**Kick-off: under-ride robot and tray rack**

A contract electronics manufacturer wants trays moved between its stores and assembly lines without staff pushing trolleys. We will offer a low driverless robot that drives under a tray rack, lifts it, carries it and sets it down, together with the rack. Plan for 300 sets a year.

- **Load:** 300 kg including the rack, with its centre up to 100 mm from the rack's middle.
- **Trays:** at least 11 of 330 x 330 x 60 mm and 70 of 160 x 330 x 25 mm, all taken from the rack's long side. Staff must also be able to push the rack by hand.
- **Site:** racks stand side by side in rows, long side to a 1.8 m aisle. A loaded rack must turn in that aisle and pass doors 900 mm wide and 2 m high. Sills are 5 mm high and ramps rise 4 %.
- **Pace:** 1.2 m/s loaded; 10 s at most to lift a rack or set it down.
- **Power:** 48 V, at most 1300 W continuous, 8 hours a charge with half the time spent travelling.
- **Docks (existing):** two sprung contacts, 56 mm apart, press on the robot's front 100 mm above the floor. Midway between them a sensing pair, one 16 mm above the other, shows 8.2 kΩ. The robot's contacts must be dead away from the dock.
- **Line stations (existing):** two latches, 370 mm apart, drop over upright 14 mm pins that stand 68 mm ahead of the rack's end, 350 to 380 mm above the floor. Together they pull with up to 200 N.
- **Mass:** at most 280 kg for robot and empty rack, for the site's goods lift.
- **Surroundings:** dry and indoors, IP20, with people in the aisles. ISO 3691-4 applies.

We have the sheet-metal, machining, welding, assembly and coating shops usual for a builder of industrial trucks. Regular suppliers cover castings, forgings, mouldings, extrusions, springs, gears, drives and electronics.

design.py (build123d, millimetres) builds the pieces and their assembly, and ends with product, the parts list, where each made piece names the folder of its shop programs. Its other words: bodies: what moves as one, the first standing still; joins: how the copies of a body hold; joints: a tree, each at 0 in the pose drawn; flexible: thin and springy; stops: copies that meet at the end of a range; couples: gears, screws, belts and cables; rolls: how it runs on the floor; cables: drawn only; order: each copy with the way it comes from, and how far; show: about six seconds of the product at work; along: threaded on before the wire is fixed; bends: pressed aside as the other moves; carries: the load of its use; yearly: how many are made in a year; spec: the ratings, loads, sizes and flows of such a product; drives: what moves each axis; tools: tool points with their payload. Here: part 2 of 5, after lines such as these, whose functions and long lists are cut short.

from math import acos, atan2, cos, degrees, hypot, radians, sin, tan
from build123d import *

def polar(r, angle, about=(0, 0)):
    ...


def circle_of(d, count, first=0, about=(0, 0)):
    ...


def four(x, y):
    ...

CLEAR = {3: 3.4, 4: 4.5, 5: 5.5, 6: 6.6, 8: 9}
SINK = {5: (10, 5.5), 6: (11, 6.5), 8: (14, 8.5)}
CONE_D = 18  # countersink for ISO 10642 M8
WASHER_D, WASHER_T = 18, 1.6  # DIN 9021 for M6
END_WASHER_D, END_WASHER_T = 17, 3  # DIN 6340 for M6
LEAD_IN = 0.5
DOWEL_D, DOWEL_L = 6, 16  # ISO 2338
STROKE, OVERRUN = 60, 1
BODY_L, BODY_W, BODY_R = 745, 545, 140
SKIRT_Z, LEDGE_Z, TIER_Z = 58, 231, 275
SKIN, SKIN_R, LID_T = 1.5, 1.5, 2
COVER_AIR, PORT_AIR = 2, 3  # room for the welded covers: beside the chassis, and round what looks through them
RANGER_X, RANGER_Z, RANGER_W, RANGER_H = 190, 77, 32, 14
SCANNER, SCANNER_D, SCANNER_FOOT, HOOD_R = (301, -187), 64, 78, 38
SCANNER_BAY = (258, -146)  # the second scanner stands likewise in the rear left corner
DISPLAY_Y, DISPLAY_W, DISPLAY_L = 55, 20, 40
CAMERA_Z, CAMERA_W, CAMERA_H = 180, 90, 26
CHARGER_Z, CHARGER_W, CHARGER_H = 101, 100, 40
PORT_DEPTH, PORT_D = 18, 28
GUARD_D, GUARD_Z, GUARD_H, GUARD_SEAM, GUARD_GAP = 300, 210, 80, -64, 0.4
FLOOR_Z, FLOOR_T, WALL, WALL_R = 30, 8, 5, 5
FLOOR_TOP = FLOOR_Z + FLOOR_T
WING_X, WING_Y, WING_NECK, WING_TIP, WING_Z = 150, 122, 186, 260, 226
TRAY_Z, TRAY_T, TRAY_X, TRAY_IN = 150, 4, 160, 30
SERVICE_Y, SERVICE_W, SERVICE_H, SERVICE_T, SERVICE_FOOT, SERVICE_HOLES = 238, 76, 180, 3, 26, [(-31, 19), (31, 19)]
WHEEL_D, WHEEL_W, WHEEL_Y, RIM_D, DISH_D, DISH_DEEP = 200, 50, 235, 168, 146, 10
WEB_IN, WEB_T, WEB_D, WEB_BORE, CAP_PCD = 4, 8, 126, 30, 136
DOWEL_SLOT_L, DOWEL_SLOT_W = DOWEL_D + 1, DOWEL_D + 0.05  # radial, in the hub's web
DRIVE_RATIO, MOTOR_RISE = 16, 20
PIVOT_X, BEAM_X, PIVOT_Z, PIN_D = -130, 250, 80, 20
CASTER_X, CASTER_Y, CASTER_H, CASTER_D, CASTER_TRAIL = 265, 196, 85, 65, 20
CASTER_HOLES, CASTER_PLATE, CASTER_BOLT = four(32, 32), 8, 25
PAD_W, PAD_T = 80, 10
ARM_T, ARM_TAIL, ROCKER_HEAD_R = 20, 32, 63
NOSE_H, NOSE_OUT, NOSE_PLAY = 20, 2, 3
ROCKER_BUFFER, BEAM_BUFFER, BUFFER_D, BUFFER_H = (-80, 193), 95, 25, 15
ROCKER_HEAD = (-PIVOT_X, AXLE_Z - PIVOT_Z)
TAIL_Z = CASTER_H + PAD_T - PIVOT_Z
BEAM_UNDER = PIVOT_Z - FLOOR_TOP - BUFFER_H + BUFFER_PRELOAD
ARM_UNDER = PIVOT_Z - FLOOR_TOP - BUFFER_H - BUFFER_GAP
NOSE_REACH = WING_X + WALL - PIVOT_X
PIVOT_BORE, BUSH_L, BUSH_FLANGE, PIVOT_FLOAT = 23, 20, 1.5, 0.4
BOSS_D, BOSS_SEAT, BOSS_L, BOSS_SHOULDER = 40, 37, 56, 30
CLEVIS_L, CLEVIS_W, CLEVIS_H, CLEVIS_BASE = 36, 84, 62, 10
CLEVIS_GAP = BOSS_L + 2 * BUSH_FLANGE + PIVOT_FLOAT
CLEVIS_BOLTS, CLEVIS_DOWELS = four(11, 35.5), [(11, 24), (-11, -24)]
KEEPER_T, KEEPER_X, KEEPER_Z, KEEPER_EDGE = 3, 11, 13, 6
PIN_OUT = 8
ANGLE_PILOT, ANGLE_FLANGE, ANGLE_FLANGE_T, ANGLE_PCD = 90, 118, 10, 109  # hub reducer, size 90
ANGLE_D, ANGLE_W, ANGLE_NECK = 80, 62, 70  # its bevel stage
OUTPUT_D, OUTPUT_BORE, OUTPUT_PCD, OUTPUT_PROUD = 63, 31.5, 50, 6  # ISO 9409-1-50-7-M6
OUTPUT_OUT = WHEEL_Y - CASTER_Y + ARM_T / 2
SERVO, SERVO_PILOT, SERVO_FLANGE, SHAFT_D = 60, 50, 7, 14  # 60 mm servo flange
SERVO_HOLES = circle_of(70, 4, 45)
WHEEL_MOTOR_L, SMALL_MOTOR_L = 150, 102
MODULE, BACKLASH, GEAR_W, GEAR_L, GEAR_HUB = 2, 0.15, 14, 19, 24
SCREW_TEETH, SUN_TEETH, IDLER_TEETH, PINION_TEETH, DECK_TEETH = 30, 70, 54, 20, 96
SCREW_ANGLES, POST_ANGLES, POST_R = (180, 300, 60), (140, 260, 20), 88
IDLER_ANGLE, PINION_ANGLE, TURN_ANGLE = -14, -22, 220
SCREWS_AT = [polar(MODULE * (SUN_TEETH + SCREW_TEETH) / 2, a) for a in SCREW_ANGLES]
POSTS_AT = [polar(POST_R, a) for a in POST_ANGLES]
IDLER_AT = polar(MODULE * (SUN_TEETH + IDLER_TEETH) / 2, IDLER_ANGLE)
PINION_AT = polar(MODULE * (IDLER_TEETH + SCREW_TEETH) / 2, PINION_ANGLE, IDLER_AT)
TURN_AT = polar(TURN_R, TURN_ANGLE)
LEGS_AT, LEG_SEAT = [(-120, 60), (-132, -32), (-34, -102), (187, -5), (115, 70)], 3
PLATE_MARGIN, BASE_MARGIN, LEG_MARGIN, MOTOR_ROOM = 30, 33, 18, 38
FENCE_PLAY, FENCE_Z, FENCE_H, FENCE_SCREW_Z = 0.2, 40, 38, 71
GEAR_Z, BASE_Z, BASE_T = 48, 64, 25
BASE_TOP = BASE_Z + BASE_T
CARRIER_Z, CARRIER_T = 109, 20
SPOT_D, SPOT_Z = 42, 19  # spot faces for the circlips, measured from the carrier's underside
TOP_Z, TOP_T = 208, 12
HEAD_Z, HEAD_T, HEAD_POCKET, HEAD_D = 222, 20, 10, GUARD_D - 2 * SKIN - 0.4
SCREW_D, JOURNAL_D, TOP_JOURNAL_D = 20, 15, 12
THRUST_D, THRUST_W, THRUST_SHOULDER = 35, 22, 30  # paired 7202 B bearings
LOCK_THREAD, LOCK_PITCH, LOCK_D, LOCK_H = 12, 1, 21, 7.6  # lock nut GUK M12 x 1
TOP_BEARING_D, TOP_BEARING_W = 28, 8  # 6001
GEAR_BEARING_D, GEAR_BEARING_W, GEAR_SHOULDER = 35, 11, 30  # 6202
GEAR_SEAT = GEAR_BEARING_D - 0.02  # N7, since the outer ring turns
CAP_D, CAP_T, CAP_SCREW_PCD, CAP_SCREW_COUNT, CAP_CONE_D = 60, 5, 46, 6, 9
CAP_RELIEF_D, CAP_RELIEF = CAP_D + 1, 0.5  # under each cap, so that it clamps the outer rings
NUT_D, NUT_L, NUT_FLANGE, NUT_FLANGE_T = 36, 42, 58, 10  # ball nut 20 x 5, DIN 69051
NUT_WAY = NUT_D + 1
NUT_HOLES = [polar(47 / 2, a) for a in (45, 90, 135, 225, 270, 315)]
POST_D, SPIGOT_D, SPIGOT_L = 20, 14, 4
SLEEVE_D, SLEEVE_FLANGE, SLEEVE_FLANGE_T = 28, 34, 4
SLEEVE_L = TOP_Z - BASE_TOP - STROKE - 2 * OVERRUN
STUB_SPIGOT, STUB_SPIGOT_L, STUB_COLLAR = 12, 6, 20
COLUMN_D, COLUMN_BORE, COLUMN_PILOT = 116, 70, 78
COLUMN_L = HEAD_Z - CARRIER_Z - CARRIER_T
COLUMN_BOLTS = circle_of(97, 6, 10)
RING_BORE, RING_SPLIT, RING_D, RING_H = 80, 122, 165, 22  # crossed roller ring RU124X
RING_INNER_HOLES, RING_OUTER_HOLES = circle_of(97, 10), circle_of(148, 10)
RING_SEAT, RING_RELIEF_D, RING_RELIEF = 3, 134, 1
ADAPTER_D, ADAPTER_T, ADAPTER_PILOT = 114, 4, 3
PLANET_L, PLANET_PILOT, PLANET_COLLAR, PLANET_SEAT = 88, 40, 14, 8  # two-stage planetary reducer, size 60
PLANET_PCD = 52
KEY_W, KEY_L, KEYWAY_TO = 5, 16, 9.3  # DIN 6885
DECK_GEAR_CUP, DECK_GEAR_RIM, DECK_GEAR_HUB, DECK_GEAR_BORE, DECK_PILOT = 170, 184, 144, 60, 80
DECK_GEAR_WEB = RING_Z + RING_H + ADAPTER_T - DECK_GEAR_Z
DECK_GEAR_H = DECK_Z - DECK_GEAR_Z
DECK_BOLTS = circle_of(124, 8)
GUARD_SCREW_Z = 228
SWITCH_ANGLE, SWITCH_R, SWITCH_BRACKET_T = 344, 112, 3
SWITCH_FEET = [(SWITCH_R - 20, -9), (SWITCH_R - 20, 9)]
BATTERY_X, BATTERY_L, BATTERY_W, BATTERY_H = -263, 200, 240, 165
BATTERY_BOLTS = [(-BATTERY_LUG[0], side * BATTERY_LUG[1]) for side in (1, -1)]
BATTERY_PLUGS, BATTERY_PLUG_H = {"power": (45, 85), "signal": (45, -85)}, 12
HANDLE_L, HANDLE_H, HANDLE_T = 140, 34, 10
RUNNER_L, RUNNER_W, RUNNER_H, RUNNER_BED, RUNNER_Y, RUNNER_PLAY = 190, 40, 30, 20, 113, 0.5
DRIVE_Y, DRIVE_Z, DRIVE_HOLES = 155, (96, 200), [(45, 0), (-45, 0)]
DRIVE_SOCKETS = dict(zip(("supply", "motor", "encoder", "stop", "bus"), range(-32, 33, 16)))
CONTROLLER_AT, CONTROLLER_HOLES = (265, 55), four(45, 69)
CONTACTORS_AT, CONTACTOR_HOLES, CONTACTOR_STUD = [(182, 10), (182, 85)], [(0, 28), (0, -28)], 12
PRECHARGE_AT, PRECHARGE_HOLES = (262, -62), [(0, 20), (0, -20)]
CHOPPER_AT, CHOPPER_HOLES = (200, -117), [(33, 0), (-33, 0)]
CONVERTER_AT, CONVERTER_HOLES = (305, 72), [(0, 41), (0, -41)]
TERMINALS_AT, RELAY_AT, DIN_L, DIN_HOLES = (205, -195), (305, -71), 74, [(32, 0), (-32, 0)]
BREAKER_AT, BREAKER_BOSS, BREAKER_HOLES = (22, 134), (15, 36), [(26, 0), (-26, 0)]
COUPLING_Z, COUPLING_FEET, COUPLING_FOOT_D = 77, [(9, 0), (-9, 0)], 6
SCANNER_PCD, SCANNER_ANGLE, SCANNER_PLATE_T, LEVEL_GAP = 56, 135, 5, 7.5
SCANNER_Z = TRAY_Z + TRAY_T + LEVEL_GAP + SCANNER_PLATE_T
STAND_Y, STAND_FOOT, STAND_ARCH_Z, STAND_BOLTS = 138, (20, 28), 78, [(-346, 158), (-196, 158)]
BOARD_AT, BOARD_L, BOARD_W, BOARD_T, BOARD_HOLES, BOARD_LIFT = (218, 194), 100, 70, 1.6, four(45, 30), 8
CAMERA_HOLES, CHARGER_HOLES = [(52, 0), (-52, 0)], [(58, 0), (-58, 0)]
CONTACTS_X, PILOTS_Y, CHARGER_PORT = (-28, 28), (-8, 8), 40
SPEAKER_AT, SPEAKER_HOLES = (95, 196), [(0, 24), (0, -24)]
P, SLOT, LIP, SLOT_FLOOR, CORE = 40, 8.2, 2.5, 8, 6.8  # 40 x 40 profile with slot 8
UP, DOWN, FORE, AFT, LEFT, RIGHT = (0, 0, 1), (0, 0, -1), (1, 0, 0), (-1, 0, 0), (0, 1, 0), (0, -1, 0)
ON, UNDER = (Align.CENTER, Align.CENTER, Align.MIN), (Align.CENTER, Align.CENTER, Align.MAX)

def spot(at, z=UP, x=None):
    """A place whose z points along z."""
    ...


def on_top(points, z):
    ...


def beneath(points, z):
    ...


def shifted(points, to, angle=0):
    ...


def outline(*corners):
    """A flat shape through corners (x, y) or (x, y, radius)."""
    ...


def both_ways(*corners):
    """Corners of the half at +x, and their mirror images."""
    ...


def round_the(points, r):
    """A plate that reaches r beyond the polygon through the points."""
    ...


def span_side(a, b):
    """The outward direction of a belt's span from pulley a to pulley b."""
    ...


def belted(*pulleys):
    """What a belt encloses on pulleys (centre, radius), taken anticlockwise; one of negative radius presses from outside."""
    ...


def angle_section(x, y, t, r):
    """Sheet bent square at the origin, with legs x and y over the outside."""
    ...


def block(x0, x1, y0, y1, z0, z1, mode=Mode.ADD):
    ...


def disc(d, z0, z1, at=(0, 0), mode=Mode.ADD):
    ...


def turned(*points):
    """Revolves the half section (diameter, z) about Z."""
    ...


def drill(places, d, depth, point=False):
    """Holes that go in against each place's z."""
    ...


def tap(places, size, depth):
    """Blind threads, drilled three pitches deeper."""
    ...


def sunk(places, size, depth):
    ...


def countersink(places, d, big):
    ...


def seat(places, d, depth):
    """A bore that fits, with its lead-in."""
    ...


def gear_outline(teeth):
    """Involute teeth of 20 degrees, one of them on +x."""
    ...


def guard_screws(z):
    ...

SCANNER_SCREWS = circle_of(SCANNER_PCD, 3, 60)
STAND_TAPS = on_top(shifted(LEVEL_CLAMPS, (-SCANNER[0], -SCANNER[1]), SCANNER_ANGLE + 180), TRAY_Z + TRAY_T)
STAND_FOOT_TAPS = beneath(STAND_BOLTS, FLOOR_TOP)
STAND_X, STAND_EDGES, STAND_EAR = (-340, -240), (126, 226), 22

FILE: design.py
def make_scanner_stand():
    """A channel that bridges the rear left caster and bears the rear scanner at the tray's height. Two ears of its shelf are cut out of its web."""
    t, top, (foot_w, foot_l), (x0, x1), (y0, y1) = TRAY_T, TRAY_Z + TRAY_T, STAND_FOOT, STAND_X, STAND_EDGES
    (a0, a1), (b0, b1) = ((x - foot_w / 2, x + foot_w / 2) for x, _ in STAND_BOLTS)
    n0, n1, neck_z, root = x0 + STAND_EAR + t, x1 - STAND_EAR - t, TRAY_Z - STAND_EAR, STAND_Y + 2 * t
    knee = FLOOR_TOP + 3 * t
    web = outline((a0, FLOOR_TOP), (a1 + 10, FLOOR_TOP), (a1 + 10, knee), (n0 + 16, STAND_ARCH_Z, 8), (x1 + 4, STAND_ARCH_Z, 8), (b0 - 6, knee), (b0 - 6, FLOOR_TOP), (b1, FLOOR_TOP),
                  (b1, STAND_ARCH_Z, 8), (x1, neck_z, 8), (n1, neck_z, 2), (n1, top + 1), (n0, top + 1), (n0, neck_z, 2), (a0, neck_z, 8))
    shelf_ = outline((n0, root), (n1, root), (n1, root + t), (n1 + t, root + t), (n1 + t, y0, 3), (x1, y0, 3), (x1, y1, 3), (n1 + t, y1, 3), (x0, root + t, 3),
                     (x0, y0, 3), (n0 - t, y0, 3), (n0 - t, root + t), (n0, root + t))
    with BuildPart() as part:
        extrude(Pos(0, STAND_Y, FLOOR_TOP) * (Plane.YZ * angle_section(foot_l, neck_z - FLOOR_TOP, t, t)), BODY_L / 2, dir=AFT)
        extrude(Pos(0, STAND_Y, top) * (Plane.YZ * angle_section(3 * t, neck_z - top, t, t)), BODY_L / 2, dir=AFT)
        extrude(Plane.XZ * web, BODY_W, both=True, mode=Mode.INTERSECT)
        extrude(Plane.XY.offset(TRAY_Z) * shelf_, t, dir=UP)
        drill(STAND_FOOT_TAPS, 5, t)
        drill(STAND_TAPS, 4, t)
    return part.part


# Running gear. Rocker and beam lie flat about their pivots: x along them, y up.
ROCKER_TAIL = -CASTER_X - PIVOT_X
ROCKER_HOLES = circle_of(ANGLE_PCD, 8, 22.5 - MOTOR_RISE, ROCKER_HEAD)


def tail_holes(*centres):
    return [spot((x + side * CASTER_BOLT, TAIL_Z + ARM_TAIL, ARM_T / 2), LEFT) for x in centres for side in (1, -1)]


def rocker_plan():
    """A tail for the caster, a head round the reducer, and a nose that runs in the wing's window."""
    end, top, tip, head_x = ROCKER_TAIL - PAD_W / 2, TAIL_Z + ARM_TAIL, NOSE_REACH + NOSE_OUT, ROCKER_HEAD[0]
    with BuildSketch() as plan:
        add(outline((end, TAIL_Z, 3), (end + PAD_W + 12, TAIL_Z, 20), (-BOSS_D / 2, -ARM_UNDER, 20), (head_x, -ARM_UNDER), (tip - 30, -NOSE_H / 2), (tip, -NOSE_H / 2, 1),
                    (tip, NOSE_H / 2, 1), (tip - 30, NOSE_H / 2), (head_x, top), (end, top, 3)))
        with Locations(ROCKER_HEAD):
            Circle(ROCKER_HEAD_R)
    return plan.sketch


def make_rocker():
    with BuildPart() as part:
        extrude(rocker_plan(), ARM_T)
        seat(on_top([(0, 0)], ARM_T), BOSS_SEAT, ARM_T)
        seat(on_top([ROCKER_HEAD], ARM_T), ANGLE_PILOT, ARM_T)
        for at, d in (((0, 0), BOSS_SEAT), (ROCKER_HEAD, ANGLE_PILOT)):
            countersink(beneath([at], 0), d, d + 2 * LEAD_IN)
        drill(on_top(ROCKER_HOLES, ARM_T), CLEAR[5], ARM_T)
        drill(tail_holes(ROCKER_TAIL), CLEAR[8], ARM_TAIL)
    return part.part


def beam_plan():
    end = CASTER_Y + PAD_W / 2
    return outline(*both_ways((WING_Y - 8, -BEAM_UNDER, 5), (WING_Y - 6, TAIL_Z, 5), (end, TAIL_Z, 3), (end, TAIL_Z + ARM_TAIL, 3)))


def make_beam():
    with BuildPart() as part:
        extrude(beam_plan(), ARM_T)
        seat(on_top([(0, 0)], ARM_T), BOSS_SEAT, ARM_T)
        drill(tail_holes(CASTER_Y, -CASTER_Y), CLEAR[8], ARM_TAIL)
    return part.part


BOSS_FIT = BOSS_SEAT - 0.06


def make_pivot_boss():
    """It is welded into rocker or beam and sets the two bushes apart. Its turned length alone fits the clevis, whatever the plate's thickness."""
    c = LEAD_IN
    with BuildPart() as part:
        turned((PIVOT_BORE, c), (PIVOT_BORE + 2 * c, 0), (BOSS_D, 0), (BOSS_D, BOSS_SHOULDER), (BOSS_FIT, BOSS_SHOULDER), (BOSS_FIT, BOSS_L - c), (BOSS_FIT - 2 * c, BOSS_L),
               (PIVOT_BORE + 2 * c, BOSS_L), (PIVOT_BORE, BOSS_L - c))
    return part.part


PAD_TAPS = on_top([at for s in (CASTER_BOLT, -CASTER_BOLT) for at in ((s, 0), (BEAM_X - CASTER_X, s))], PAD_T)  # one pair for a rocker, one for the beam


def make_caster_pad():
    with BuildPart() as part:
        with BuildSketch():
            RectangleRounded(PAD_W, PAD_W, 10)
        extrude(amount=PAD_T)
        drill(on_top(CASTER_HOLES, PAD_T), 6, PAD_T)
        drill(PAD_TAPS, 8, PAD_T)
    return part.part


PIN_Z = PIVOT_Z - FLOOR_TOP
KEEPER_TAPS = [spot((x, CLEVIS_W / 2, PIN_Z + KEEPER_Z), LEFT) for x in (KEEPER_X, -KEEPER_X)]


def make_clevis():
    with BuildPart() as part:
        Box(CLEVIS_L, CLEVIS_W, CLEVIS_H, align=ON)
        block(-CLEVIS_L, CLEVIS_L, -CLEVIS_GAP / 2, CLEVIS_GAP / 2, CLEVIS_BASE, CLEVIS_H, Mode.SUBTRACT)
        seat([spot((0, CLEVIS_W / 2, PIN_Z), LEFT)], PIN_D, CLEVIS_W)
        drill(KEEPER_TAPS, 4, CLEVIS_W / 2)
        tap(beneath(CLEVIS_BOLTS, 0), 6, 14)
        drill(beneath(CLEVIS_DOWELS, 0), DOWEL_D, CLEVIS_BASE)
    return part.part


PIN_FIT, PIN_L, PIN_SLOT_W, PIN_SLOT_FLOOR = PIN_D - 0.04, CLEVIS_W + PIN_OUT, KEEPER_T + 0.3, KEEPER_EDGE - 0.3


def make_pivot_pin():
    with BuildPart() as part:
        disc(PIN_FIT, 0, PIN_L)
        chamfer(part.edges().filter_by(GeomType.CIRCLE), 1)
        with BuildSketch(Plane.XZ):
            with Locations((PIN_SLOT_FLOOR, CLEVIS_W)):
                RectangleRounded(PIN_D, PIN_SLOT_W, 0.5, align=(Align.MIN, Align.MIN))
        extrude(amount=PIN_D, both=True, mode=Mode.SUBTRACT)
    return part.part


def make_keeper():
    with BuildPart() as part:
        with BuildSketch():
            RectangleRounded(2 * (KEEPER_Z - KEEPER_EDGE) - 0.4, CLEVIS_L, 2)
        extrude(amount=KEEPER_T)
        drill(on_top([(0, KEEPER_X), (0, -KEEPER_X)], KEEPER_T), CLEAR[4], KEEPER_T)
    return part.part


def make_dowel():
    with BuildPart() as part:
        disc(DOWEL_D, 0, DOWEL_L)
        chamfer(part.edges().filter_by(GeomType.CIRCLE), 0.6)
    return part.part


def make_pivot_bush():
    # A wrapped bush, sold oversize and drawn as it sits in its H7 seat
    with BuildPart() as part:
        turned((PIN_D, -BUSH_L), (PIVOT_BORE, -BUSH_L), (PIVOT_BORE, 0), (30, 0), (30, BUSH_FLANGE), (PIN_D, BUSH_FLANGE))
    return part.part


def make_buffer():
    with BuildPart() as part:
        disc(BUFFER_D, 0, BUFFER_H)
        disc(6, -7, 0)
    return part.part


WHEEL_DOWEL, *WHEEL_BOLTS = circle_of(OUTPUT_PCD, 8)
CAP_SCREWS = circle_of(CAP_PCD, 4, 45)
HUB_FACE = WHEEL_W / 2
CAP_Z = HUB_FACE - DISH_DEEP


def dowel_slot():
    with BuildSketch() as slot:
        with Locations(WHEEL_DOWEL):
            SlotOverall(DOWEL_SLOT_L, DOWEL_SLOT_W)
    return slot.sketch


def make_wheel_hub():
    """It is dished over the reducer, whose flange it meets in the middle of the tread, at z = 0. The flange alone centres it; the dowel clocks it, in a slot."""
    c = LEAD_IN
    with BuildPart() as part:
        turned((WEB_BORE, 0), (OUTPUT_D, 0), (OUTPUT_D, c - WEB_IN), (OUTPUT_D + 2 * c, -WEB_IN), (WEB_D, -WEB_IN), (WEB_D, -HUB_FACE), (RIM_D, -HUB_FACE),
               (RIM_D, HUB_FACE), (DISH_D, HUB_FACE), (DISH_D, CAP_Z), (WEB_D, CAP_Z), (WEB_D, WEB_T), (WEB_BORE, WEB_T))
        extrude(dowel_slot(), WEB_T, mode=Mode.SUBTRACT)
        chamfer(part.edges(Select.LAST).group_by(Axis.Z)[0], c)
        drill(on_top(WHEEL_BOLTS, WEB_T), CLEAR[6], WEB_T)
        tap(on_top(CAP_SCREWS, CAP_Z), 4, 10)
    return part.part


def make_tyre():
    with BuildPart() as part:
        turned((RIM_D, -HUB_FACE), (WHEEL_D, -HUB_FACE, 4), (WHEEL_D, HUB_FACE, 4), (RIM_D, HUB_FACE))
    return part.part


def make_wheel_cap():
    with BuildPart() as part:
        disc(DISH_D - 1, 0, SKIN)
        drill(on_top(CAP_SCREWS, SKIN), CLEAR[4], SKIN)
    return part.part


# Bought twin-wheel casters: the swivel axis is Z, the wheels trail toward -x
def make_caster_top():
    with BuildPart() as part:
        with BuildSketch(Plane.XY.offset(CASTER_H)):
            RectangleRounded(PAD_W, PAD_W, 10)
        extrude(amount=-CASTER_PLATE)
        disc(54, CASTER_H - 14, CASTER_H - CASTER_PLATE)
        disc(16, CASTER_H - 14, CASTER_H - 3, mode=Mode.SUBTRACT)
        drill(on_top(CASTER_HOLES, CASTER_H), CLEAR[6], CASTER_PLATE)
    return part.part


def make_caster_fork():
    neck, r = CASTER_H - 14.1, CASTER_D / 2
    with BuildPart() as part:
        extrude(Plane.XZ * outline((20, neck - 2), (-26, neck - 2), (-CASTER_TRAIL - 14, r - 14, 12), (-CASTER_TRAIL + 14, r - 14, 12)), 5.5, both=True)
        disc(54, neck - 4, neck)
        disc(15.9, neck, CASTER_H - 3.1)
        drill([spot((-CASTER_TRAIL, 10, r), LEFT)], 12, 20)
    return part.part


def make_caster_wheels():
    r = CASTER_D
    with BuildPart() as part:
        turned((0, -24), (30, -24), (34, -26), (r, -26, 3), (r, -5.7, 3), (11.9, -5.7), (11.9, 5.7), (r, 5.7, 3), (r, 26, 3), (34, 26), (30, 24), (0, 24))
    return part.part


# Bought servo motors: the flange's face is z = 0, the plugs stand toward +x
def motor_plugs(length):
    """Where power with brake, and the encoder, plug in."""
    return [(SERVO / 2 + 12, 0, z) for z in (36 - length, 12 - length)]


def servo_case(length):
    with BuildPart() as part:
        with BuildSketch():
            RectangleRounded(SERVO, SERVO, 3)
        extrude(amount=-length)
        with Locations(*((x * 1.1, y * 1.1, -SERVO_FLANGE) for x, y in SERVO_HOLES)):
            Box(16, 16, length, align=UNDER, mode=Mode.SUBTRACT)
        disc(SERVO_PILOT - 0.04, 0, 3)
        drill(on_top(SERVO_HOLES, 0), CLEAR[5], SERVO_FLANGE)
        disc(SHAFT_D + 0.1, 3, 10 - length, mode=Mode.SUBTRACT)
        disc(32, -14, 26 - length, mode=Mode.SUBTRACT)
        for x, _, z in motor_plugs(length):
            block(SERVO / 2, x, -11, 11, z - 8, z + 8)
    return part.part


def servo_rotor(length):
    with BuildPart() as part:
        disc(SHAFT_D, 10.1 - length, 30)
        disc(31, -14.1, 26.1 - length)
        block(0, KEYWAY_TO - 0.3, -KEY_W / 2, KEY_W / 2, 8, 28)
    return part.part


def make_wheel_motor():
    return servo_case(WHEEL_MOTOR_L)


def make_wheel_rotor():
    return servo_rotor(WHEEL_MOTOR_L)


def make_lift_motor():
    return servo_case(SMALL_MOTOR_L)


def make_lift_rotor():
    return servo_rotor(SMALL_MOTOR_L)


def make_deck_motor():
    return servo_case(SMALL_MOTOR_L)


def make_deck_rotor():
    return servo_rotor(SMALL_MOTOR_L)


# Bought reducers: the mounting face is z = 0, the output points to +z. Their inputs are drawn from the motor's flange.
ANGLE_INPUT = spot((ANGLE_NECK, 0, -ANGLE_W / 2), AFT, LEFT)
PLANET_INPUT = Pos(0, 0, -PLANET_L)
ANGLE_TAPS, PLANET_TAPS = on_top(circle_of(ANGLE_PCD, 8, 22.5), 0), on_top(circle_of(PLANET_PCD, 4, 45), 0)
OUTPUT_TAPS = on_top(WHEEL_BOLTS, OUTPUT_OUT)
ANGLE_NOSE, OUTPUT_BACK = OUTPUT_OUT - OUTPUT_PROUD, OUTPUT_OUT - 26
PLANET_END = PLANET_COLLAR + GEAR_L - 0.5


def motor_taps(place):
    return [place * p for p in beneath(SERVO_HOLES, 0)]


def motor_socket(place, depth):
    drill(motor_taps(place), 5, 11)
    drill([place * Rot(180, 0, 0)], SERVO_PILOT, 3.5)
    drill([place * Rot(180, 0, 0)], 24.1, depth)
    drill([place * Pos(0, 0, 7.9) * Rot(180, 0, 0)], 32.1, 6.2)


def input_hub(length):
    with BuildPart() as part:
        turned((0, length), (24, length), (24, 14), (32, 14), (32, 8), (24, 8), (24, 5), (SHAFT_D, 5), (SHAFT_D, 31), (0, 31))
        block(0, KEYWAY_TO, -KEY_W / 2, KEY_W / 2, 0, 31, Mode.SUBTRACT)
    return part.part


def make_wheel_reducer():
    """The bevel stage lies behind its flange; the planet stage and the wheel's bearings reach through the rocker into the hub."""
    with BuildPart() as part:
        turned((0, -ANGLE_W), (ANGLE_D, -ANGLE_W), (ANGLE_D, -ANGLE_FLANGE_T), (ANGLE_FLANGE, -ANGLE_FLANGE_T), (ANGLE_FLANGE, 0), (ANGLE_PILOT - 0.04, 0),
               (ANGLE_PILOT - 0.04, ARM_T), (ANGLE_PILOT - 1, ARM_T + 1), (ANGLE_PILOT - 1, ANGLE_NOSE), (0, ANGLE_NOSE))
        block(0, ANGLE_NECK, -SERVO / 2, SERVO / 2, -(ANGLE_W + SERVO) / 2, -(ANGLE_W - SERVO) / 2)
        disc(OUTPUT_D + 0.1, OUTPUT_BACK - 0.1, ANGLE_NOSE, mode=Mode.SUBTRACT)
        disc(26.1, -54, OUTPUT_BACK, mode=Mode.SUBTRACT)
        motor_socket(ANGLE_INPUT, ANGLE_NECK)
        drill(ANGLE_TAPS, 5, ANGLE_FLANGE_T + 2)
    return part.part


def make_wheel_reducer_output():
    with BuildPart() as part:
        turned((0, -53.9), (26, -53.9), (26, OUTPUT_BACK), (OUTPUT_D - 0.04, OUTPUT_BACK), (OUTPUT_D - 0.04, OUTPUT_OUT), (OUTPUT_BORE, OUTPUT_OUT), (OUTPUT_BORE, ANGLE_NOSE), (0, ANGLE_NOSE))
        drill(OUTPUT_TAPS, 6, 12)
        drill(on_top([WHEEL_DOWEL], OUTPUT_OUT), DOWEL_D, DOWEL_L / 2)
    return part.part


def make_wheel_reducer_input():
    return input_hub(ANGLE_NECK - 14)


def make_planet_reducer():
    with BuildPart() as part:
        disc(SERVO, -PLANET_L, 0)
        with BuildSketch(Plane.XY.offset(-PLANET_L)):
            RectangleRounded(SERVO, SERVO, 3)
        extrude(amount=14)
        disc(PLANET_PILOT - 0.04, 0, 3)
        disc(18.1, -8, 3, mode=Mode.SUBTRACT)
        disc(36.1, -22, -8, mode=Mode.SUBTRACT)
        motor_socket(PLANET_INPUT, PLANET_L - 20)
        drill(PLANET_TAPS, 5, 12)
    return part.part


def keyway(z):
    """The seat of a key on the shaft's +x side, about z."""
    with BuildSketch(Plane(origin=(SHAFT_D / 2 - 3, 0, z), x_dir=UP, z_dir=FORE)) as slot:
        SlotOverall(KEY_L, KEY_W)
    extrude(slot.sketch, KEY_W, mode=Mode.SUBTRACT)


def make_planet_output():
    # Ordered with a long collar, a short shaft and an M6 end thread
    with BuildPart() as part:
        turned((0, -15.9), (24.1, -15.9), (24.1, -21.9), (36, -21.9), (36, -8.1), (18, -8.1), (18, PLANET_COLLAR), (SHAFT_D - 0.02, PLANET_COLLAR), (SHAFT_D - 0.02, PLANET_END), (0, PLANET_END))
        keyway(PLANET_COLLAR + GEAR_L / 2)
        drill(on_top([(0, 0)], PLANET_END), 6, 14)
    return part.part


def make_planet_input():
    return input_hub(PLANET_L - 16)


def make_key():
    with BuildPart() as part:
        with BuildSketch():
            SlotOverall(KEY_L, KEY_W)
        extrude(amount=KEY_W)
    return part.part


# Lift
LIFT_CORNERS = [p for pair in zip(POSTS_AT, SCREWS_AT) for p in pair]
CAP_TAPS = [p for at, a in zip(SCREWS_AT, SCREW_ANGLES) for p in circle_of(CAP_SCREW_PCD, CAP_SCREW_COUNT, a + 180, at)]
NUT_TAPS = [p for at, a in zip(SCREWS_AT, SCREW_ANGLES) for p in shifted(NUT_HOLES, at, a)]
BRACKET_TAPS = shifted(SWITCH_FEET, (0, 0), SWITCH_ANGLE)
STUBS_AT = [(0, 0), IDLER_AT]
LIFT_REDUCER_HOLES = circle_of(PLANET_PCD, 4, 45, PINION_AT)
TURN_REDUCER_HOLES = circle_of(PLANET_PCD, 4, 45 + TURN_ANGLE, TURN_AT)
SPIGOT_SEAT, STUB_SEAT = SPIGOT_L + 0.5, STUB_SPIGOT_L + 0.5
THRUST_Z = BASE_TOP - THRUST_W
PLANET_FACE = THRUST_Z + PLANET_COLLAR


BASE_CORNERS = [(LEGS_AT[0], LEG_MARGIN), (LEGS_AT[1], LEG_MARGIN), (TURN_AT, -MOTOR_ROOM - FENCE_PLAY - SKIN), (LEGS_AT[2], LEG_MARGIN), (SCREWS_AT[1], BASE_MARGIN),
                (PINION_AT, BASE_MARGIN), (LEGS_AT[3], LEG_MARGIN), (LEGS_AT[4], LEG_MARGIN), (SCREWS_AT[2], BASE_MARGIN)]


def base_plan(more=0):
    """It reaches round legs and gears, and has a bay that the deck's motor sinks into."""
    return belted(*((at, r + more) for at, r in BASE_CORNERS))


def base_side(k, shift=0):
    """A place on the base's rim, on the side that begins at corner k, at the height of the gear guard's screws."""
    ends = BASE_CORNERS[k], BASE_CORNERS[k + 1 - len(BASE_CORNERS)]
    a, b = (Vector(polar(r, span_side(*ends), at)) for at, r in ends)
    way = (b - a).normalized()
    return Location(Plane((a + b) / 2 + way * shift + (0, 0, FENCE_SCREW_Z - BASE_Z), way, way.cross(Vector(UP))))


FENCE_SEAM, FENCE_TAPS = base_side(6), [base_side(8), base_side(0), base_side(4), base_side(6, -20), base_side(6, 20)]
FENCE_SCREWS = [p * Pos(0, 0, FENCE_PLAY + SKIN) for p in FENCE_TAPS]


def make_gear_guard():
    """A band round the lift base that shuts in the gears and their grease; the base's underside is z = 0."""
    with BuildPart() as part:
        with BuildSketch(Plane.XY.offset(FENCE_Z - BASE_Z)):
            add(base_plan(FENCE_PLAY + SKIN))
            add(base_plan(FENCE_PLAY), mode=Mode.SUBTRACT)
        extrude(amount=FENCE_H, dir=UP)
        with Locations(FENCE_SEAM):
            Box(2, 2 * FENCE_H, 4 * SKIN, mode=Mode.SUBTRACT)
        drill(FENCE_SCREWS, CLEAR[4], SKIN)
    return part.part


def make_lift_base():
    with BuildPart() as part:
        extrude(base_plan(), BASE_T)
        drill(on_top(SCREWS_AT, BASE_T), CAP_RELIEF_D, CAP_RELIEF)
        seat(on_top(SCREWS_AT, BASE_T - CAP_RELIEF), THRUST_D, THRUST_W - CAP_RELIEF)
        drill(on_top(SCREWS_AT, BASE_T), THRUST_SHOULDER, BASE_T)
        tap(on_top(CAP_TAPS + BRACKET_TAPS, BASE_T), 4, 10)
        seat(on_top(POSTS_AT, BASE_T), SPIGOT_D, SPIGOT_SEAT)
        sunk(beneath(POSTS_AT, 0), 8, BASE_T)
        drill(on_top([PINION_AT], BASE_T), SERVO + 1, PLANET_SEAT)
        seat(on_top([PINION_AT], BASE_T - PLANET_SEAT), PLANET_PILOT, BASE_T)
        sunk(beneath(LIFT_REDUCER_HOLES, 0), 5, BASE_T)
        seat(beneath(LEGS_AT, 0), SPIGOT_D, SPIGOT_SEAT)
        drill(beneath(LEGS_AT, 0), 8, BASE_T)
        seat(beneath(STUBS_AT, 0), STUB_SPIGOT, STUB_SEAT)
        drill(beneath(STUBS_AT, 0), 6, BASE_T)
        tap(FENCE_TAPS, 4, 10)
    return part.part


def lift_plan():
    """Carrier and top plate, with the notch that the deck's motor hangs in."""
    with BuildSketch() as plan:
        add(round_the(LIFT_CORNERS, PLATE_MARGIN))
        with Locations(TURN_AT):
            RectangleRounded(SERVO + 6, SERVO + 6, 5, rotation=TURN_ANGLE, mode=Mode.SUBTRACT)
    return plan.sketch


def make_carrier():
    with BuildPart() as part:
        extrude(lift_plan(), CARRIER_T)
        seat(on_top([(0, 0)], CARRIER_T), COLUMN_PILOT, CARRIER_T)
        drill(on_top(POSTS_AT, CARRIER_T), SPOT_D, CARRIER_T - SPOT_Z)
        seat(on_top(POSTS_AT, SPOT_Z), SLEEVE_D, SPOT_Z)
        drill(on_top(SCREWS_AT, CARRIER_T), NUT_WAY, CARRIER_T)
        drill(on_top(NUT_TAPS, CARRIER_T), 6, CARRIER_T)
        drill(on_top(COLUMN_BOLTS, CARRIER_T), CLEAR[6], CARRIER_T)
    return part.part


def top_plate_plan():
    with BuildSketch() as plan:
        add(lift_plan())
        Circle(COLUMN_D / 2 + 2, mode=Mode.SUBTRACT)
    return plan.sketch

def make_top_plate():
    with BuildPart() as part:
        extrude(top_plate_plan(), TOP_T)
        seat(beneath(SCREWS_AT, 0), TOP_BEARING_D, TOP_BEARING_W + 0.5)
        drill(beneath(SCREWS_AT, 0), 22, TOP_T)
        seat(beneath(POSTS_AT, 0), SPIGOT_D, SPIGOT_SEAT)
        drill(beneath(POSTS_AT, 0), CLEAR[8], TOP_T)
        countersink(on_top(POSTS_AT, TOP_T), CLEAR[8], CONE_D)
    return part.part


HEAD_RIM_TAPS = [p * Pos(0, 0, (HEAD_D - GUARD_D) / 2) for p in guard_screws(GUARD_SCREW_Z - HEAD_Z)]


def make_head():
    floor = HEAD_T - RING_SEAT
    with BuildPart() as part:
        disc(HEAD_D, 0, HEAD_T)
        seat(on_top([(0, 0)], HEAD_T), RING_D + 0.1, RING_SEAT)
        drill(on_top([(0, 0)], floor), RING_RELIEF_D, RING_RELIEF)  # frees the inner ring
        drill(on_top([(0, 0)], floor), COLUMN_PILOT, floor)
        sunk(on_top(COLUMN_BOLTS, floor - RING_RELIEF), 6, floor)
        drill(on_top(RING_OUTER_HOLES, floor), 5, floor)
        drill(beneath([TURN_AT], 0), SERVO + 1, HEAD_POCKET)
        seat(beneath([TURN_AT], HEAD_POCKET), PLANET_PILOT, HEAD_T)
        drill(on_top(TURN_REDUCER_HOLES, HEAD_T), CLEAR[5], HEAD_T)
        tap(HEAD_RIM_TAPS, 4, 10)
    return part.part


def make_column():
    c, pilot, top = LEAD_IN, COLUMN_PILOT - 0.06, COLUMN_L + SPIGOT_L
    with BuildPart() as part:
        turned((COLUMN_BORE, -SPIGOT_L), (pilot - 2 * c, -SPIGOT_L), (pilot, c - SPIGOT_L), (pilot, 0), (COLUMN_D, 0), (COLUMN_D, COLUMN_L),
               (pilot, COLUMN_L), (pilot, top - c), (pilot - 2 * c, top), (COLUMN_BORE, top))
        tap(on_top(COLUMN_BOLTS, COLUMN_L) + beneath(COLUMN_BOLTS, 0), 6, 17)
    return part.part


POST_L, POST_FIT, SPIGOT_FIT = TOP_Z - BASE_TOP, POST_D - 0.1, SPIGOT_D - 0.04


def make_guide_post():
    c, top = LEAD_IN, POST_L + SPIGOT_L
    with BuildPart() as part:
        turned((0, -SPIGOT_L), (SPIGOT_FIT - 2 * c, -SPIGOT_L), (SPIGOT_FIT, c - SPIGOT_L), (SPIGOT_FIT, 0), (POST_FIT - 2 * c, 0), (POST_FIT, c),
               (POST_FIT, POST_L - c), (POST_FIT - 2 * c, POST_L), (SPIGOT_FIT, POST_L), (SPIGOT_FIT, top - c), (SPIGOT_FIT - 2 * c, top), (0, top))
        tap(on_top([(0, 0)], top) + beneath([(0, 0)], -SPIGOT_L), 8, 16)
    return part.part


SLEEVE_SEAT = CARRIER_Z - BASE_TOP - OVERRUN
SLEEVE_NECK = SLEEVE_SEAT + SPOT_Z
SLEEVE_FIT, SLEEVE_FREE, SLEEVE_UNDER = SLEEVE_D + 0.04, SLEEVE_D - 0.1, SLEEVE_SEAT - SLEEVE_FLANGE_T
CLIP_GROOVE, CLIP_GROOVE_W, CLIP_T = 26.6, 1.6, 1.5  # DIN 471, 28 mm


def make_guide_bush():
    """The carrier rests on its flange, under a circlip; its two ends stop a carrier that runs past its switches."""
    c, over = LEAD_IN, SLEEVE_NECK + CLIP_GROOVE_W
    with BuildPart() as part:
        turned((POST_D, c), (POST_D + 2 * c, 0), (SLEEVE_D, 0), (SLEEVE_D, SLEEVE_UNDER), (SLEEVE_FLANGE, SLEEVE_UNDER), (SLEEVE_FLANGE, SLEEVE_SEAT), (SLEEVE_FIT, SLEEVE_SEAT),
               (SLEEVE_FIT, SLEEVE_NECK - 2), (SLEEVE_FREE, SLEEVE_NECK), (CLIP_GROOVE, SLEEVE_NECK), (CLIP_GROOVE, over), (SLEEVE_FREE, over),
               (SLEEVE_FREE, SLEEVE_L - 2 * c), (SLEEVE_FREE - 2 * c, SLEEVE_L), (POST_D, SLEEVE_L))
    return part.part


def make_circlip():
    eyes = [(CLIP_GROOVE / 2 + 2, y) for y in (-3.5, 3.5)]
    with BuildPart() as part:
        with BuildSketch():
            Circle(CLIP_GROOVE / 2 + 3)
            with Locations(*eyes):
                Circle(2.4)
                Circle(1, mode=Mode.SUBTRACT)
            Circle(CLIP_GROOVE / 2, mode=Mode.SUBTRACT)
            Rectangle(CLIP_GROOVE, 2.6, align=(Align.MIN, Align.CENTER), mode=Mode.SUBTRACT)
        extrude(amount=CLIP_T)
    return part.part


LEG_L, LEG_FIT, LEG_PILOT, LEG_TOE = BASE_Z - FLOOR_TOP, SPIGOT_D + 0.04, SPIGOT_D - 0.3, 0.5 - LEG_SEAT


def make_lift_leg():
    c, top = LEAD_IN, LEG_L + SPIGOT_L
    with BuildPart() as part:
        turned((CLEAR[8], LEG_TOE), (LEG_PILOT - 2 * c, LEG_TOE), (LEG_PILOT, LEG_TOE + c), (LEG_PILOT, 0), (POST_D, 0), (POST_D, LEG_L),
               (LEG_FIT, LEG_L), (LEG_FIT, top - c), (LEG_FIT - 2 * c, top), (CLEAR[8], top))
    return part.part


STUB_L, STUB_FIT = BASE_Z - GEAR_Z - GEAR_BEARING_W, STUB_SPIGOT - 0.04


def make_stub_axle():
    """The bearing's shoulder is z = 0."""
    c, end, top = LEAD_IN, 0.3 - GEAR_BEARING_W, STUB_L + STUB_SPIGOT_L
    with BuildPart() as part:
        turned((CLEAR[6], end), (JOURNAL_D - 2 * c, end), (JOURNAL_D, end + c), (JOURNAL_D, 0), (STUB_COLLAR, 0), (STUB_COLLAR, STUB_L),
               (STUB_FIT, STUB_L), (STUB_FIT, top - c), (STUB_FIT - 2 * c, top), (CLEAR[6], top))
    return part.part


CAP_HOLES = on_top(circle_of(CAP_SCREW_PCD, CAP_SCREW_COUNT, 180), CAP_T)


def make_bearing_cap():
    with BuildPart() as part:
        disc(CAP_D, 0, CAP_T)
        drill(on_top([(0, 0)], CAP_T), THRUST_SHOULDER, CAP_T)
        drill(CAP_HOLES, CLEAR[4], CAP_T)
        countersink(CAP_HOLES, CLEAR[4], CAP_CONE_D)
    return part.part


def keyed_gear(teeth):
    """The hub's face is z = 0."""
    with BuildPart() as part:
        extrude(Plane.XY.offset(GEAR_L) * gear_outline(teeth), GEAR_W, dir=DOWN)
        disc(GEAR_HUB, 0, GEAR_L)
        seat(beneath([(0, 0)], 0), SHAFT_D, GEAR_L)
        block(0, KEYWAY_TO, -KEY_W / 2, KEY_W / 2, 0, GEAR_L, Mode.SUBTRACT)
    return part.part


def make_screw_gear():
    return keyed_gear(SCREW_TEETH)


def make_deck_pinion():
    return keyed_gear(PINION_TEETH)


def loose_gear(teeth):
    with BuildPart() as part:
        extrude(gear_outline(teeth), GEAR_W, dir=UP)
        seat(beneath([(0, 0)], 0), GEAR_SEAT, GEAR_BEARING_W)
        drill(beneath([(0, 0)], 0), GEAR_SHOULDER, GEAR_W)
    return part.part


def make_central_gear():
    return loose_gear(SUN_TEETH)


def make_idler_gear():
    return loose_gear(IDLER_TEETH)


DECK_GEAR_RIM_H, DECK_GEAR_TOP, DECK_GEAR_GRIP = DECK_GEAR_WEB + 8, DECK_GEAR_H + 6, 20


def make_deck_gear():
    c, web, top = LEAD_IN, DECK_GEAR_WEB, DECK_GEAR_TOP
    with BuildPart() as part:
        extrude(gear_outline(DECK_TEETH), GEAR_W, dir=UP)
        turned((0, 0), (DECK_GEAR_RIM, 0), (DECK_GEAR_RIM, DECK_GEAR_RIM_H), (DECK_GEAR_HUB, DECK_GEAR_RIM_H), (DECK_GEAR_HUB, DECK_GEAR_H),
               (DECK_PILOT, DECK_GEAR_H), (DECK_PILOT, top - c), (DECK_PILOT - 2 * c, top), (0, top))
        drill(beneath([(0, 0)], 0), DECK_GEAR_CUP, web)
        seat(beneath([(0, 0)], web), RING_BORE, ADAPTER_PILOT + 1)
        drill(beneath([(0, 0)], 0), DECK_GEAR_BORE, DECK_GEAR_H)
        drill(on_top(RING_INNER_HOLES, DECK_GEAR_H), CLEAR[5], DECK_GEAR_H)
        drill(on_top(RING_INNER_HOLES, DECK_GEAR_H), SINK[5][0], DECK_GEAR_H - web - DECK_GEAR_GRIP)
        tap(on_top(DECK_BOLTS, DECK_GEAR_H), 8, 15)
    return part.part


ADAPTER_FIT = RING_BORE - 0.04


def make_ring_adapter():
    """Centres the deck gear on the inner ring and lifts it off the outer one."""
    c, low, top = LEAD_IN, -ADAPTER_PILOT, ADAPTER_T + ADAPTER_PILOT
    with BuildPart() as part:
        turned((DECK_GEAR_BORE, low), (ADAPTER_FIT - 2 * c, low), (ADAPTER_FIT, low + c), (ADAPTER_FIT, 0), (ADAPTER_D, 0), (ADAPTER_D, ADAPTER_T),
               (ADAPTER_FIT, ADAPTER_T), (ADAPTER_FIT, top - c), (ADAPTER_FIT - 2 * c, top), (DECK_GEAR_BORE, top))
        drill(on_top(RING_INNER_HOLES, ADAPTER_T), CLEAR[5], ADAPTER_T)
    return part.part


# Each switch trips as the carrier's edge passes its middle, just before the stroke ends
SWITCH_HOLES = [spot((SWITCH_BRACKET_T, 0, CARRIER_Z - BASE_TOP + z), FORE) for z in (OVERRUN, CARRIER_T + STROKE - OVERRUN)]


def make_switch_bracket():
    t = SWITCH_BRACKET_T
    with BuildPart() as part:
        extrude(Pos(t, 0) * (Plane.XZ * angle_section(-31, 116, t, t)), 17, both=True)
        drill(on_top([(x - SWITCH_R, y) for x, y in SWITCH_FEET], t), CLEAR[4], t)
        drill(SWITCH_HOLES, 12, t)
    return part.part


# Bought parts of the lift. The ball screw's thrust shoulder is z = 0.
SCREW_STEP, SCREW_END = 1 - THRUST_W - GEAR_L, -THRUST_W - GEAR_L - 8


def make_ball_screw():
    c, top, shaft, neck = LEAD_IN, TOP_Z - BASE_TOP, SHAFT_D - 0.02, 0.2 - THRUST_W
    end = top + TOP_BEARING_W
    with BuildPart() as part:
        turned((0, SCREW_END), (LOCK_THREAD, SCREW_END), (LOCK_THREAD, SCREW_STEP), (shaft - c, SCREW_STEP), (shaft, SCREW_STEP + c / 2),
               (shaft, neck), (JOURNAL_D, neck + 2 * c), (JOURNAL_D, 0), (SCREW_D, 0), (SCREW_D, top - 1),
               (JOURNAL_D, top - 1), (JOURNAL_D, top), (TOP_JOURNAL_D, top), (TOP_JOURNAL_D, end - c), (TOP_JOURNAL_D - 2 * c, end), (0, end))
        keyway(-THRUST_W - GEAR_L / 2)
    return part.part


def make_lock_nut():
    """It draws gear and inner rings against the screw's shoulder, which preloads the pair; 15 N m."""
    with BuildPart() as part:
        turned((LOCK_THREAD, 0), (LOCK_D, 0), (LOCK_D, 5), (LOCK_D - 3, 5), (LOCK_D - 3, LOCK_H, 1), (LOCK_THREAD, LOCK_H))
        with PolarLocations(LOCK_D / 2, 4):
            Box(2.8, 3, LOCK_H, align=ON, mode=Mode.SUBTRACT)
    return part.part


def make_ball_nut():
    with BuildPart() as part:
        disc(NUT_FLANGE, -NUT_FLANGE_T, 0)
        block(-22, 22, -NUT_FLANGE, NUT_FLANGE, -NUT_FLANGE_T, 0, Mode.INTERSECT)
        disc(NUT_D, 0, NUT_L - NUT_FLANGE_T)
        disc(SCREW_D + 0.1, -NUT_L, NUT_L, mode=Mode.SUBTRACT)
        drill(on_top(NUT_HOLES, 0), CLEAR[6], NUT_FLANGE_T)
    return part.part


def tube(inner, outer, h):
    with BuildPart() as part:
        disc(outer, 0, h)
        disc(inner, 0, h, mode=Mode.SUBTRACT)
    return part.part


def make_thrust_inner():
    return tube(JOURNAL_D, 25, THRUST_W)


def make_thrust_outer():
    return tube(25.1, THRUST_D, THRUST_W)


def make_gear_bearing_inner():
    return tube(JOURNAL_D, 21.4, GEAR_BEARING_W)


def make_gear_bearing_outer():
    return tube(21.5, GEAR_BEARING_D, GEAR_BEARING_W)


def make_top_bearing_inner():
    return tube(TOP_JOURNAL_D, 17.1, TOP_BEARING_W)


def make_top_bearing_outer():
    return tube(17.2, TOP_BEARING_D, TOP_BEARING_W)


def make_wide_washer():
    return tube(6.4, WASHER_D, WASHER_T)


def make_end_washer():
    return tube(6.4, END_WASHER_D, END_WASHER_T)


RING_TAPS = on_top(RING_INNER_HOLES, RING_H)


def make_ring_outer():
    d = RING_SPLIT + 0.1
    with BuildPart() as part:
        turned((d, 0), (RING_D, 0), (RING_D, RING_H), (d, RING_H), (d, 15), (d + 8, 11), (d, 7))
        sunk(on_top(RING_OUTER_HOLES, RING_H), 5, RING_H)
    return part.part


def make_ring_inner():
    d = RING_SPLIT
    with BuildPart() as part:
        turned((RING_BORE, 0), (d, 0), (d, 7), (d + 8, 11), (d, 15), (d, RING_H), (RING_BORE, RING_H))
        drill(RING_TAPS, 5, RING_H)
    return part.part


def make_limit_switch():
    with BuildPart() as part:
        disc(12, -11.5, 26)
        with BuildSketch():
            RegularPolygon(8.5, 6, major_radius=False)
        extrude(amount=4)
    return part.part


# Bought electrics: each stands on z = 0 with its sockets drawn
def cased(length, width, height, foot, holes, size, sockets):
    """A case on a foot (length, width, thickness) with holes for screws; sockets are (x, y, length, width, height) on its top."""
    with BuildPart() as part:
        Box(*foot, align=ON)
        with BuildSketch():
            RectangleRounded(length, width, 3)
        extrude(amount=height)
        drill(on_top(holes, foot[2]), CLEAR[size], foot[2])
        for x, y, *sizes in sockets:
            with Locations((x, y, height)):
                Box(*sizes, align=ON)
    return part.part


def make_battery():
    """A handle on top to carry it by, a grip in its back to draw it out, and two keyed sockets."""
    lug_z, t = RUNNER_H - RUNNER_BED, HANDLE_T
    handle = outline((0, HANDLE_H), (HANDLE_L / 2, HANDLE_H, 14), (HANDLE_L / 2, 0), (HANDLE_L / 2 - t, 0), (HANDLE_L / 2 - t, HANDLE_H - t, 4), (0, HANDLE_H - t))
    with BuildPart() as part:
        with BuildSketch():
            RectangleRounded(BATTERY_L, BATTERY_W, 3)
        extrude(amount=BATTERY_H)
        for turn in (0, 180):
            extrude(Pos(0, 0, BATTERY_H) * Rot(0, 0, turn) * (Plane.YZ * handle), t, both=True)
        block(-BATTERY_L / 2, 18 - BATTERY_L / 2, -55, 55, 70, 105, Mode.SUBTRACT)
        block(4 - BATTERY_L / 2, 18 - BATTERY_L / 2, -55, 55, 105, 120, Mode.SUBTRACT)
        with Locations(*((x, y, BATTERY_H) for x, y in BATTERY_PLUGS.values())):
            Box(30, 30, BATTERY_PLUG_H, align=ON)
        with Locations(*((x, y, lug_z) for x, y in BATTERY_BOLTS)):
            Box(24, 16, 4, align=ON)
        drill(on_top(BATTERY_BOLTS, lug_z + 4), CLEAR[6], 4)
    return part.part


def make_servo_drive():
    return cased(78, 56, 30, (100, 56, 4), DRIVE_HOLES, 4, [(x, 0, 12, 40, 8) for x in DRIVE_SOCKETS.values()])


def make_controller():
    return cased(118, 124, 42, (118, 150, 3), CONTROLLER_HOLES, 4, [(x, y, 22, 16, 8) for x, y in (*four(36, 42), (0, 42), (0, -42), (36, 0))])


def make_contactor():
    return cased(40, 44, 50, (30, 68, 3), CONTACTOR_HOLES, 4, [(0, CONTACTOR_STUD, 24, 12, 10), (0, -CONTACTOR_STUD, 24, 12, 10), (12, 0, 10, 8, 6)])


def make_precharge_resistor():
    return cased(16, 28, 15, (16, 50, 3), PRECHARGE_HOLES, 4, [(0, y, 6, 4, 4) for y in (-9, 9)])


def make_chopper():
    return cased(56, 40, 35, (76, 40, 3), CHOPPER_HOLES, 4, [(0, 0, 24, 12, 8)])


def make_converter():
    return cased(70, 72, 32, (70, 92, 3), CONVERTER_HOLES, 4, [(24, y, 12, 24, 8) for y in (-18, 18)])


BREAKER_L, BREAKER_DEPTH, BREAKER_TAPS = 64, 47, on_top(BREAKER_HOLES, 0)


def make_breaker():
    """It is screwed behind its panel, at z = 0; its terminals are in its ends."""
    with BuildPart() as part:
        Box(BREAKER_L, 19, BREAKER_DEPTH, align=UNDER)
        Box(*BREAKER_BOSS[::-1], SERVICE_T + 1, align=ON)
        extrude(Plane.XZ * outline((-4, SERVICE_T), (6, SERVICE_T), (12, 17, 1.5), (7, 19, 1.5)), 5, both=True)
        drill(BREAKER_TAPS, 3, 6)
    return part.part


COUPLING_H, COUPLING_W, COUPLING_T, COUPLING_IN, PLUG_H = 30, 26, 24, 14, 12


def make_cover_socket():
    """Its feet are pushed into the mudguard, at z = 0; it opens toward +x."""
    top, d = COUPLING_H / 2, COUPLING_FOOT_D
    with BuildPart() as part:
        Box(COUPLING_H, COUPLING_W, COUPLING_T, align=ON)
        block(top - COUPLING_IN, top, 2 - COUPLING_W / 2, COUPLING_W / 2 - 2, 2, COUPLING_T - 2, Mode.SUBTRACT)
        block(top - COUPLING_IN, top, 5, 7, 2, 4)  # key
        block(top - 10, top - 5, -5, 5, COUPLING_T - 2, COUPLING_T, Mode.SUBTRACT)  # for the latch
        with Locations(*((x, y, -SKIN) for x, y in COUPLING_FEET)):
            Cylinder(d / 2 - 0.1, SKIN, align=ON)
            Cone(d / 2 - 1, d / 2 + 0.5, 4, align=UNDER)
    return part.part


def make_cover_plug():
    """It lies as its socket does."""
    top, w, t = COUPLING_H / 2, COUPLING_W / 2, COUPLING_T
    with BuildPart() as part:
        block(top, top + PLUG_H, -w, w, 0, t)
        block(top - COUPLING_IN + 0.2, top, 2.1 - w, w - 2.1, 2.1, t - 2.1)
        block(top - COUPLING_IN, top, 4.8, 7.2, 2, 4.2, Mode.SUBTRACT)
        extrude(Plane.XZ * outline((top - 9, t - 2.1), (top - 5.1, t - 2.1), (top - 5.1, t - 1.4)), 4.5, both=True)
    return part.part


def make_camera():
    with BuildPart() as part:
        add(cased(CAMERA_W, CAMERA_H, PORT_DEPTH, (CAMERA_W + 26, 16, 3), CAMERA_HOLES, 4, []))
        drill(on_top([(x, 0) for x in (-30, -8, 8, 30)], PORT_DEPTH), 10, 1)
    return part.part


CONTACT_Z, CHARGER_NECK = PORT_DEPTH - 3, WALL + 2


def make_charging_block():
    with BuildPart() as part:
        add(cased(CHARGER_W, CHARGER_H, CONTACT_Z + 2, (CHARGER_W + 28, 24, 3), CHARGER_HOLES, 4, []))
        disc(PORT_D - 1, -CHARGER_NECK, 0)  # takes the leads through the wall
        with Locations(*((x, 0, CONTACT_Z) for x in CONTACTS_X)):
            add(make_charging_contact(), mode=Mode.SUBTRACT)
        with Locations(*((0, y, CONTACT_Z) for y in PILOTS_Y)):
            add(make_pilot_contact(), mode=Mode.SUBTRACT)
    return part.part


def make_charging_contact():
    with BuildPart() as part:
        Box(36, 26, 3, align=ON)
        Box(40, 30, 2, align=UNDER)
    return part.part


def make_pilot_contact():
    """It lies lower than the charging contacts, so it meets the dock last and leaves it first."""
    with BuildPart() as part:
        Box(8, 10, 2, align=ON)
        Box(10, 12, 2, align=UNDER)
    return part.part


def make_speaker():
    return cased(44, 36, PORT_DEPTH, (20, 58, 3), SPEAKER_HOLES, 4, [])


DIN_H = 7.5  # top-hat rail 35 x 7.5, EN 60715
DIN_UNITS = {"Terminal block": (45, 60, 40), "Safety relay": (45, 96, 114)}


def make_din_rail():
    section = outline(*both_ways((13.5, 0), (13.5, DIN_H - 1), (17.5, DIN_H - 1), (17.5, DIN_H), (12.5, DIN_H), (12.5, 1)))
    with BuildPart() as part:
        extrude(Plane.YZ * section, DIN_L / 2, both=True)
        drill(on_top(DIN_HOLES, 1), CLEAR[4], 1)
    return part.part


def din_unit(name):
    """A module that clips over the rail's lips."""
    w, l, h = DIN_UNITS[name]
    shape = outline(*both_ways((16, 4), (l / 2, 4), (l / 2, h - 10), (22, h - 10), (22, h + DIN_H)))
    with BuildPart() as part:
        extrude(Plane.YZ * shape, w / 2, both=True)
        block(-w, w, -16.7, 16.7, 0, DIN_H, Mode.SUBTRACT)
        block(-w, w, -17.5, 17.5, DIN_H - 1, DIN_H, Mode.SUBTRACT)
    return part.part


def make_terminal_block():
    return din_unit("Terminal block")


def make_safety_relay():
    return din_unit("Safety relay")


def make_interface_board():
    with BuildPart() as part:
        Box(BOARD_L, BOARD_W, BOARD_T, align=ON)
        drill(on_top(BOARD_HOLES, BOARD_T), 3.2, BOARD_T)
    return part.part


def make_spacer():
    with BuildPart() as part:
        with BuildSketch():
            RegularPolygon(2.75, 6, major_radius=False)
        extrude(amount=BOARD_LIFT)
        disc(3, -5, 0)
        drill(on_top([(0, 0)], BOARD_LIFT), 3, 6)
    return part.part


SCANNER_TAPS = beneath(shifted(SCANNER_SCREWS, (0, 0), SCANNER_ANGLE), 0)
SCANNER_BACK = (SCANNER_BAY[0] - SCANNER[0] + COVER_AIR, SCANNER_BAY[1] - SCANNER[1] - COVER_AIR)


def make_scanner():
    """Its head stands through the ledge and touches no cover; its sockets are in the back that fills the tier's corner."""
    d, ledge, h = SCANNER_D, LEDGE_Z - SCANNER_Z, TIER_Z - COVER_AIR - SCANNER_Z
    with BuildPart() as part:
        turned((0, 0), (SCANNER_FOOT, 0), (SCANNER_FOOT, ledge + 2.5), (d + 3, ledge + 6), (d - 2, ledge + 18), (d - 2, h - 10), (d + 2, h), (0, h))
        block(SCANNER_BACK[0], 0, 0, SCANNER_BACK[1], 0, h)
        drill(SCANNER_TAPS, 4, 8)
    return part.part


def make_range_sensor():
    w, h = RANGER_W / 2 - 0.1, RANGER_H / 2 - 0.1
    with BuildPart() as part:
        Box(RANGER_W + 4, RANGER_H + 4, 1, align=ON)
        extrude(Plane.XZ * outline(*both_ways((w, 0), (w, -SKIN), (w + 0.5, -SKIN), (w, -6), (w, -12))), h, both=True)
        drill(on_top([(-6, 0), (6, 0)], 1), 6, 0.5)
    return part.part


def make_display():
    with BuildPart() as part:
        Box(DISPLAY_W, DISPLAY_L, SKIN, align=ON)
        Box(DISPLAY_W + 10, DISPLAY_L + 10, 5, align=UNDER)
    return part.part


def make_antenna():
    with BuildPart() as part:
        turned((0, -12), (12, -12), (12, 0), (32, 0), (32, 4, 2), (0, 4))
    return part.part


def ring_nut(size, flats):
    with BuildPart() as part:
        with BuildSketch():
            RegularPolygon(flats / 2, 6, major_radius=False)
            Circle(size / 2, mode=Mode.SUBTRACT)
        extrude(amount=-4)
    return part.part


def make_antenna_nut():
    return ring_nut(12, 17)


def make_switch_nut():
    return ring_nut(22, 26)


def switch_body(h):
    with BuildPart() as part:
        turned((0, -40), (20, -40), (20, -12), (22, -12), (22, 0), (30, 0), (30, h - 2), (27, h), (0, h))
    return part.part


def make_stop_switch():
    return switch_body(8)


def make_stop_mushroom():
    with BuildPart() as part:
        turned((0, 8), (20, 8), (20, 13), (32, 13), (32, 22, 5), (0, 22))
    return part.part


def make_selector_switch():
    return switch_body(6)


def make_selector_knob():
    with BuildPart() as part:
        disc(24, 6, 11)
        extrude(Plane.XY.offset(11) * outline((11, -3.5, 2), (11, 3.5, 2), (-15, 2, 1.5), (-15, -2, 1.5)), 10)
    return part.part


def make_reset_switch():
    return switch_body(6)


def make_reset_button():
    with BuildPart() as part:
        disc(21, 6, 8)
    return part.part


def make_charge_socket():
    with BuildPart() as part:
        add(switch_body(6))
        drill(on_top([(0, 0)], 6), 18, 3)
        drill(on_top([(0, -4), (0, 4)], 3), 3, 12)
    return part.part


# Rack. Each bar: its length along z, the threads in its two ends, and its bolt holes as (z, side that the head lies on)
BOLT_SINK, BOLT_DEPTH, END_THREAD = 14, P / 2 - SLOT_FLOOR, 22
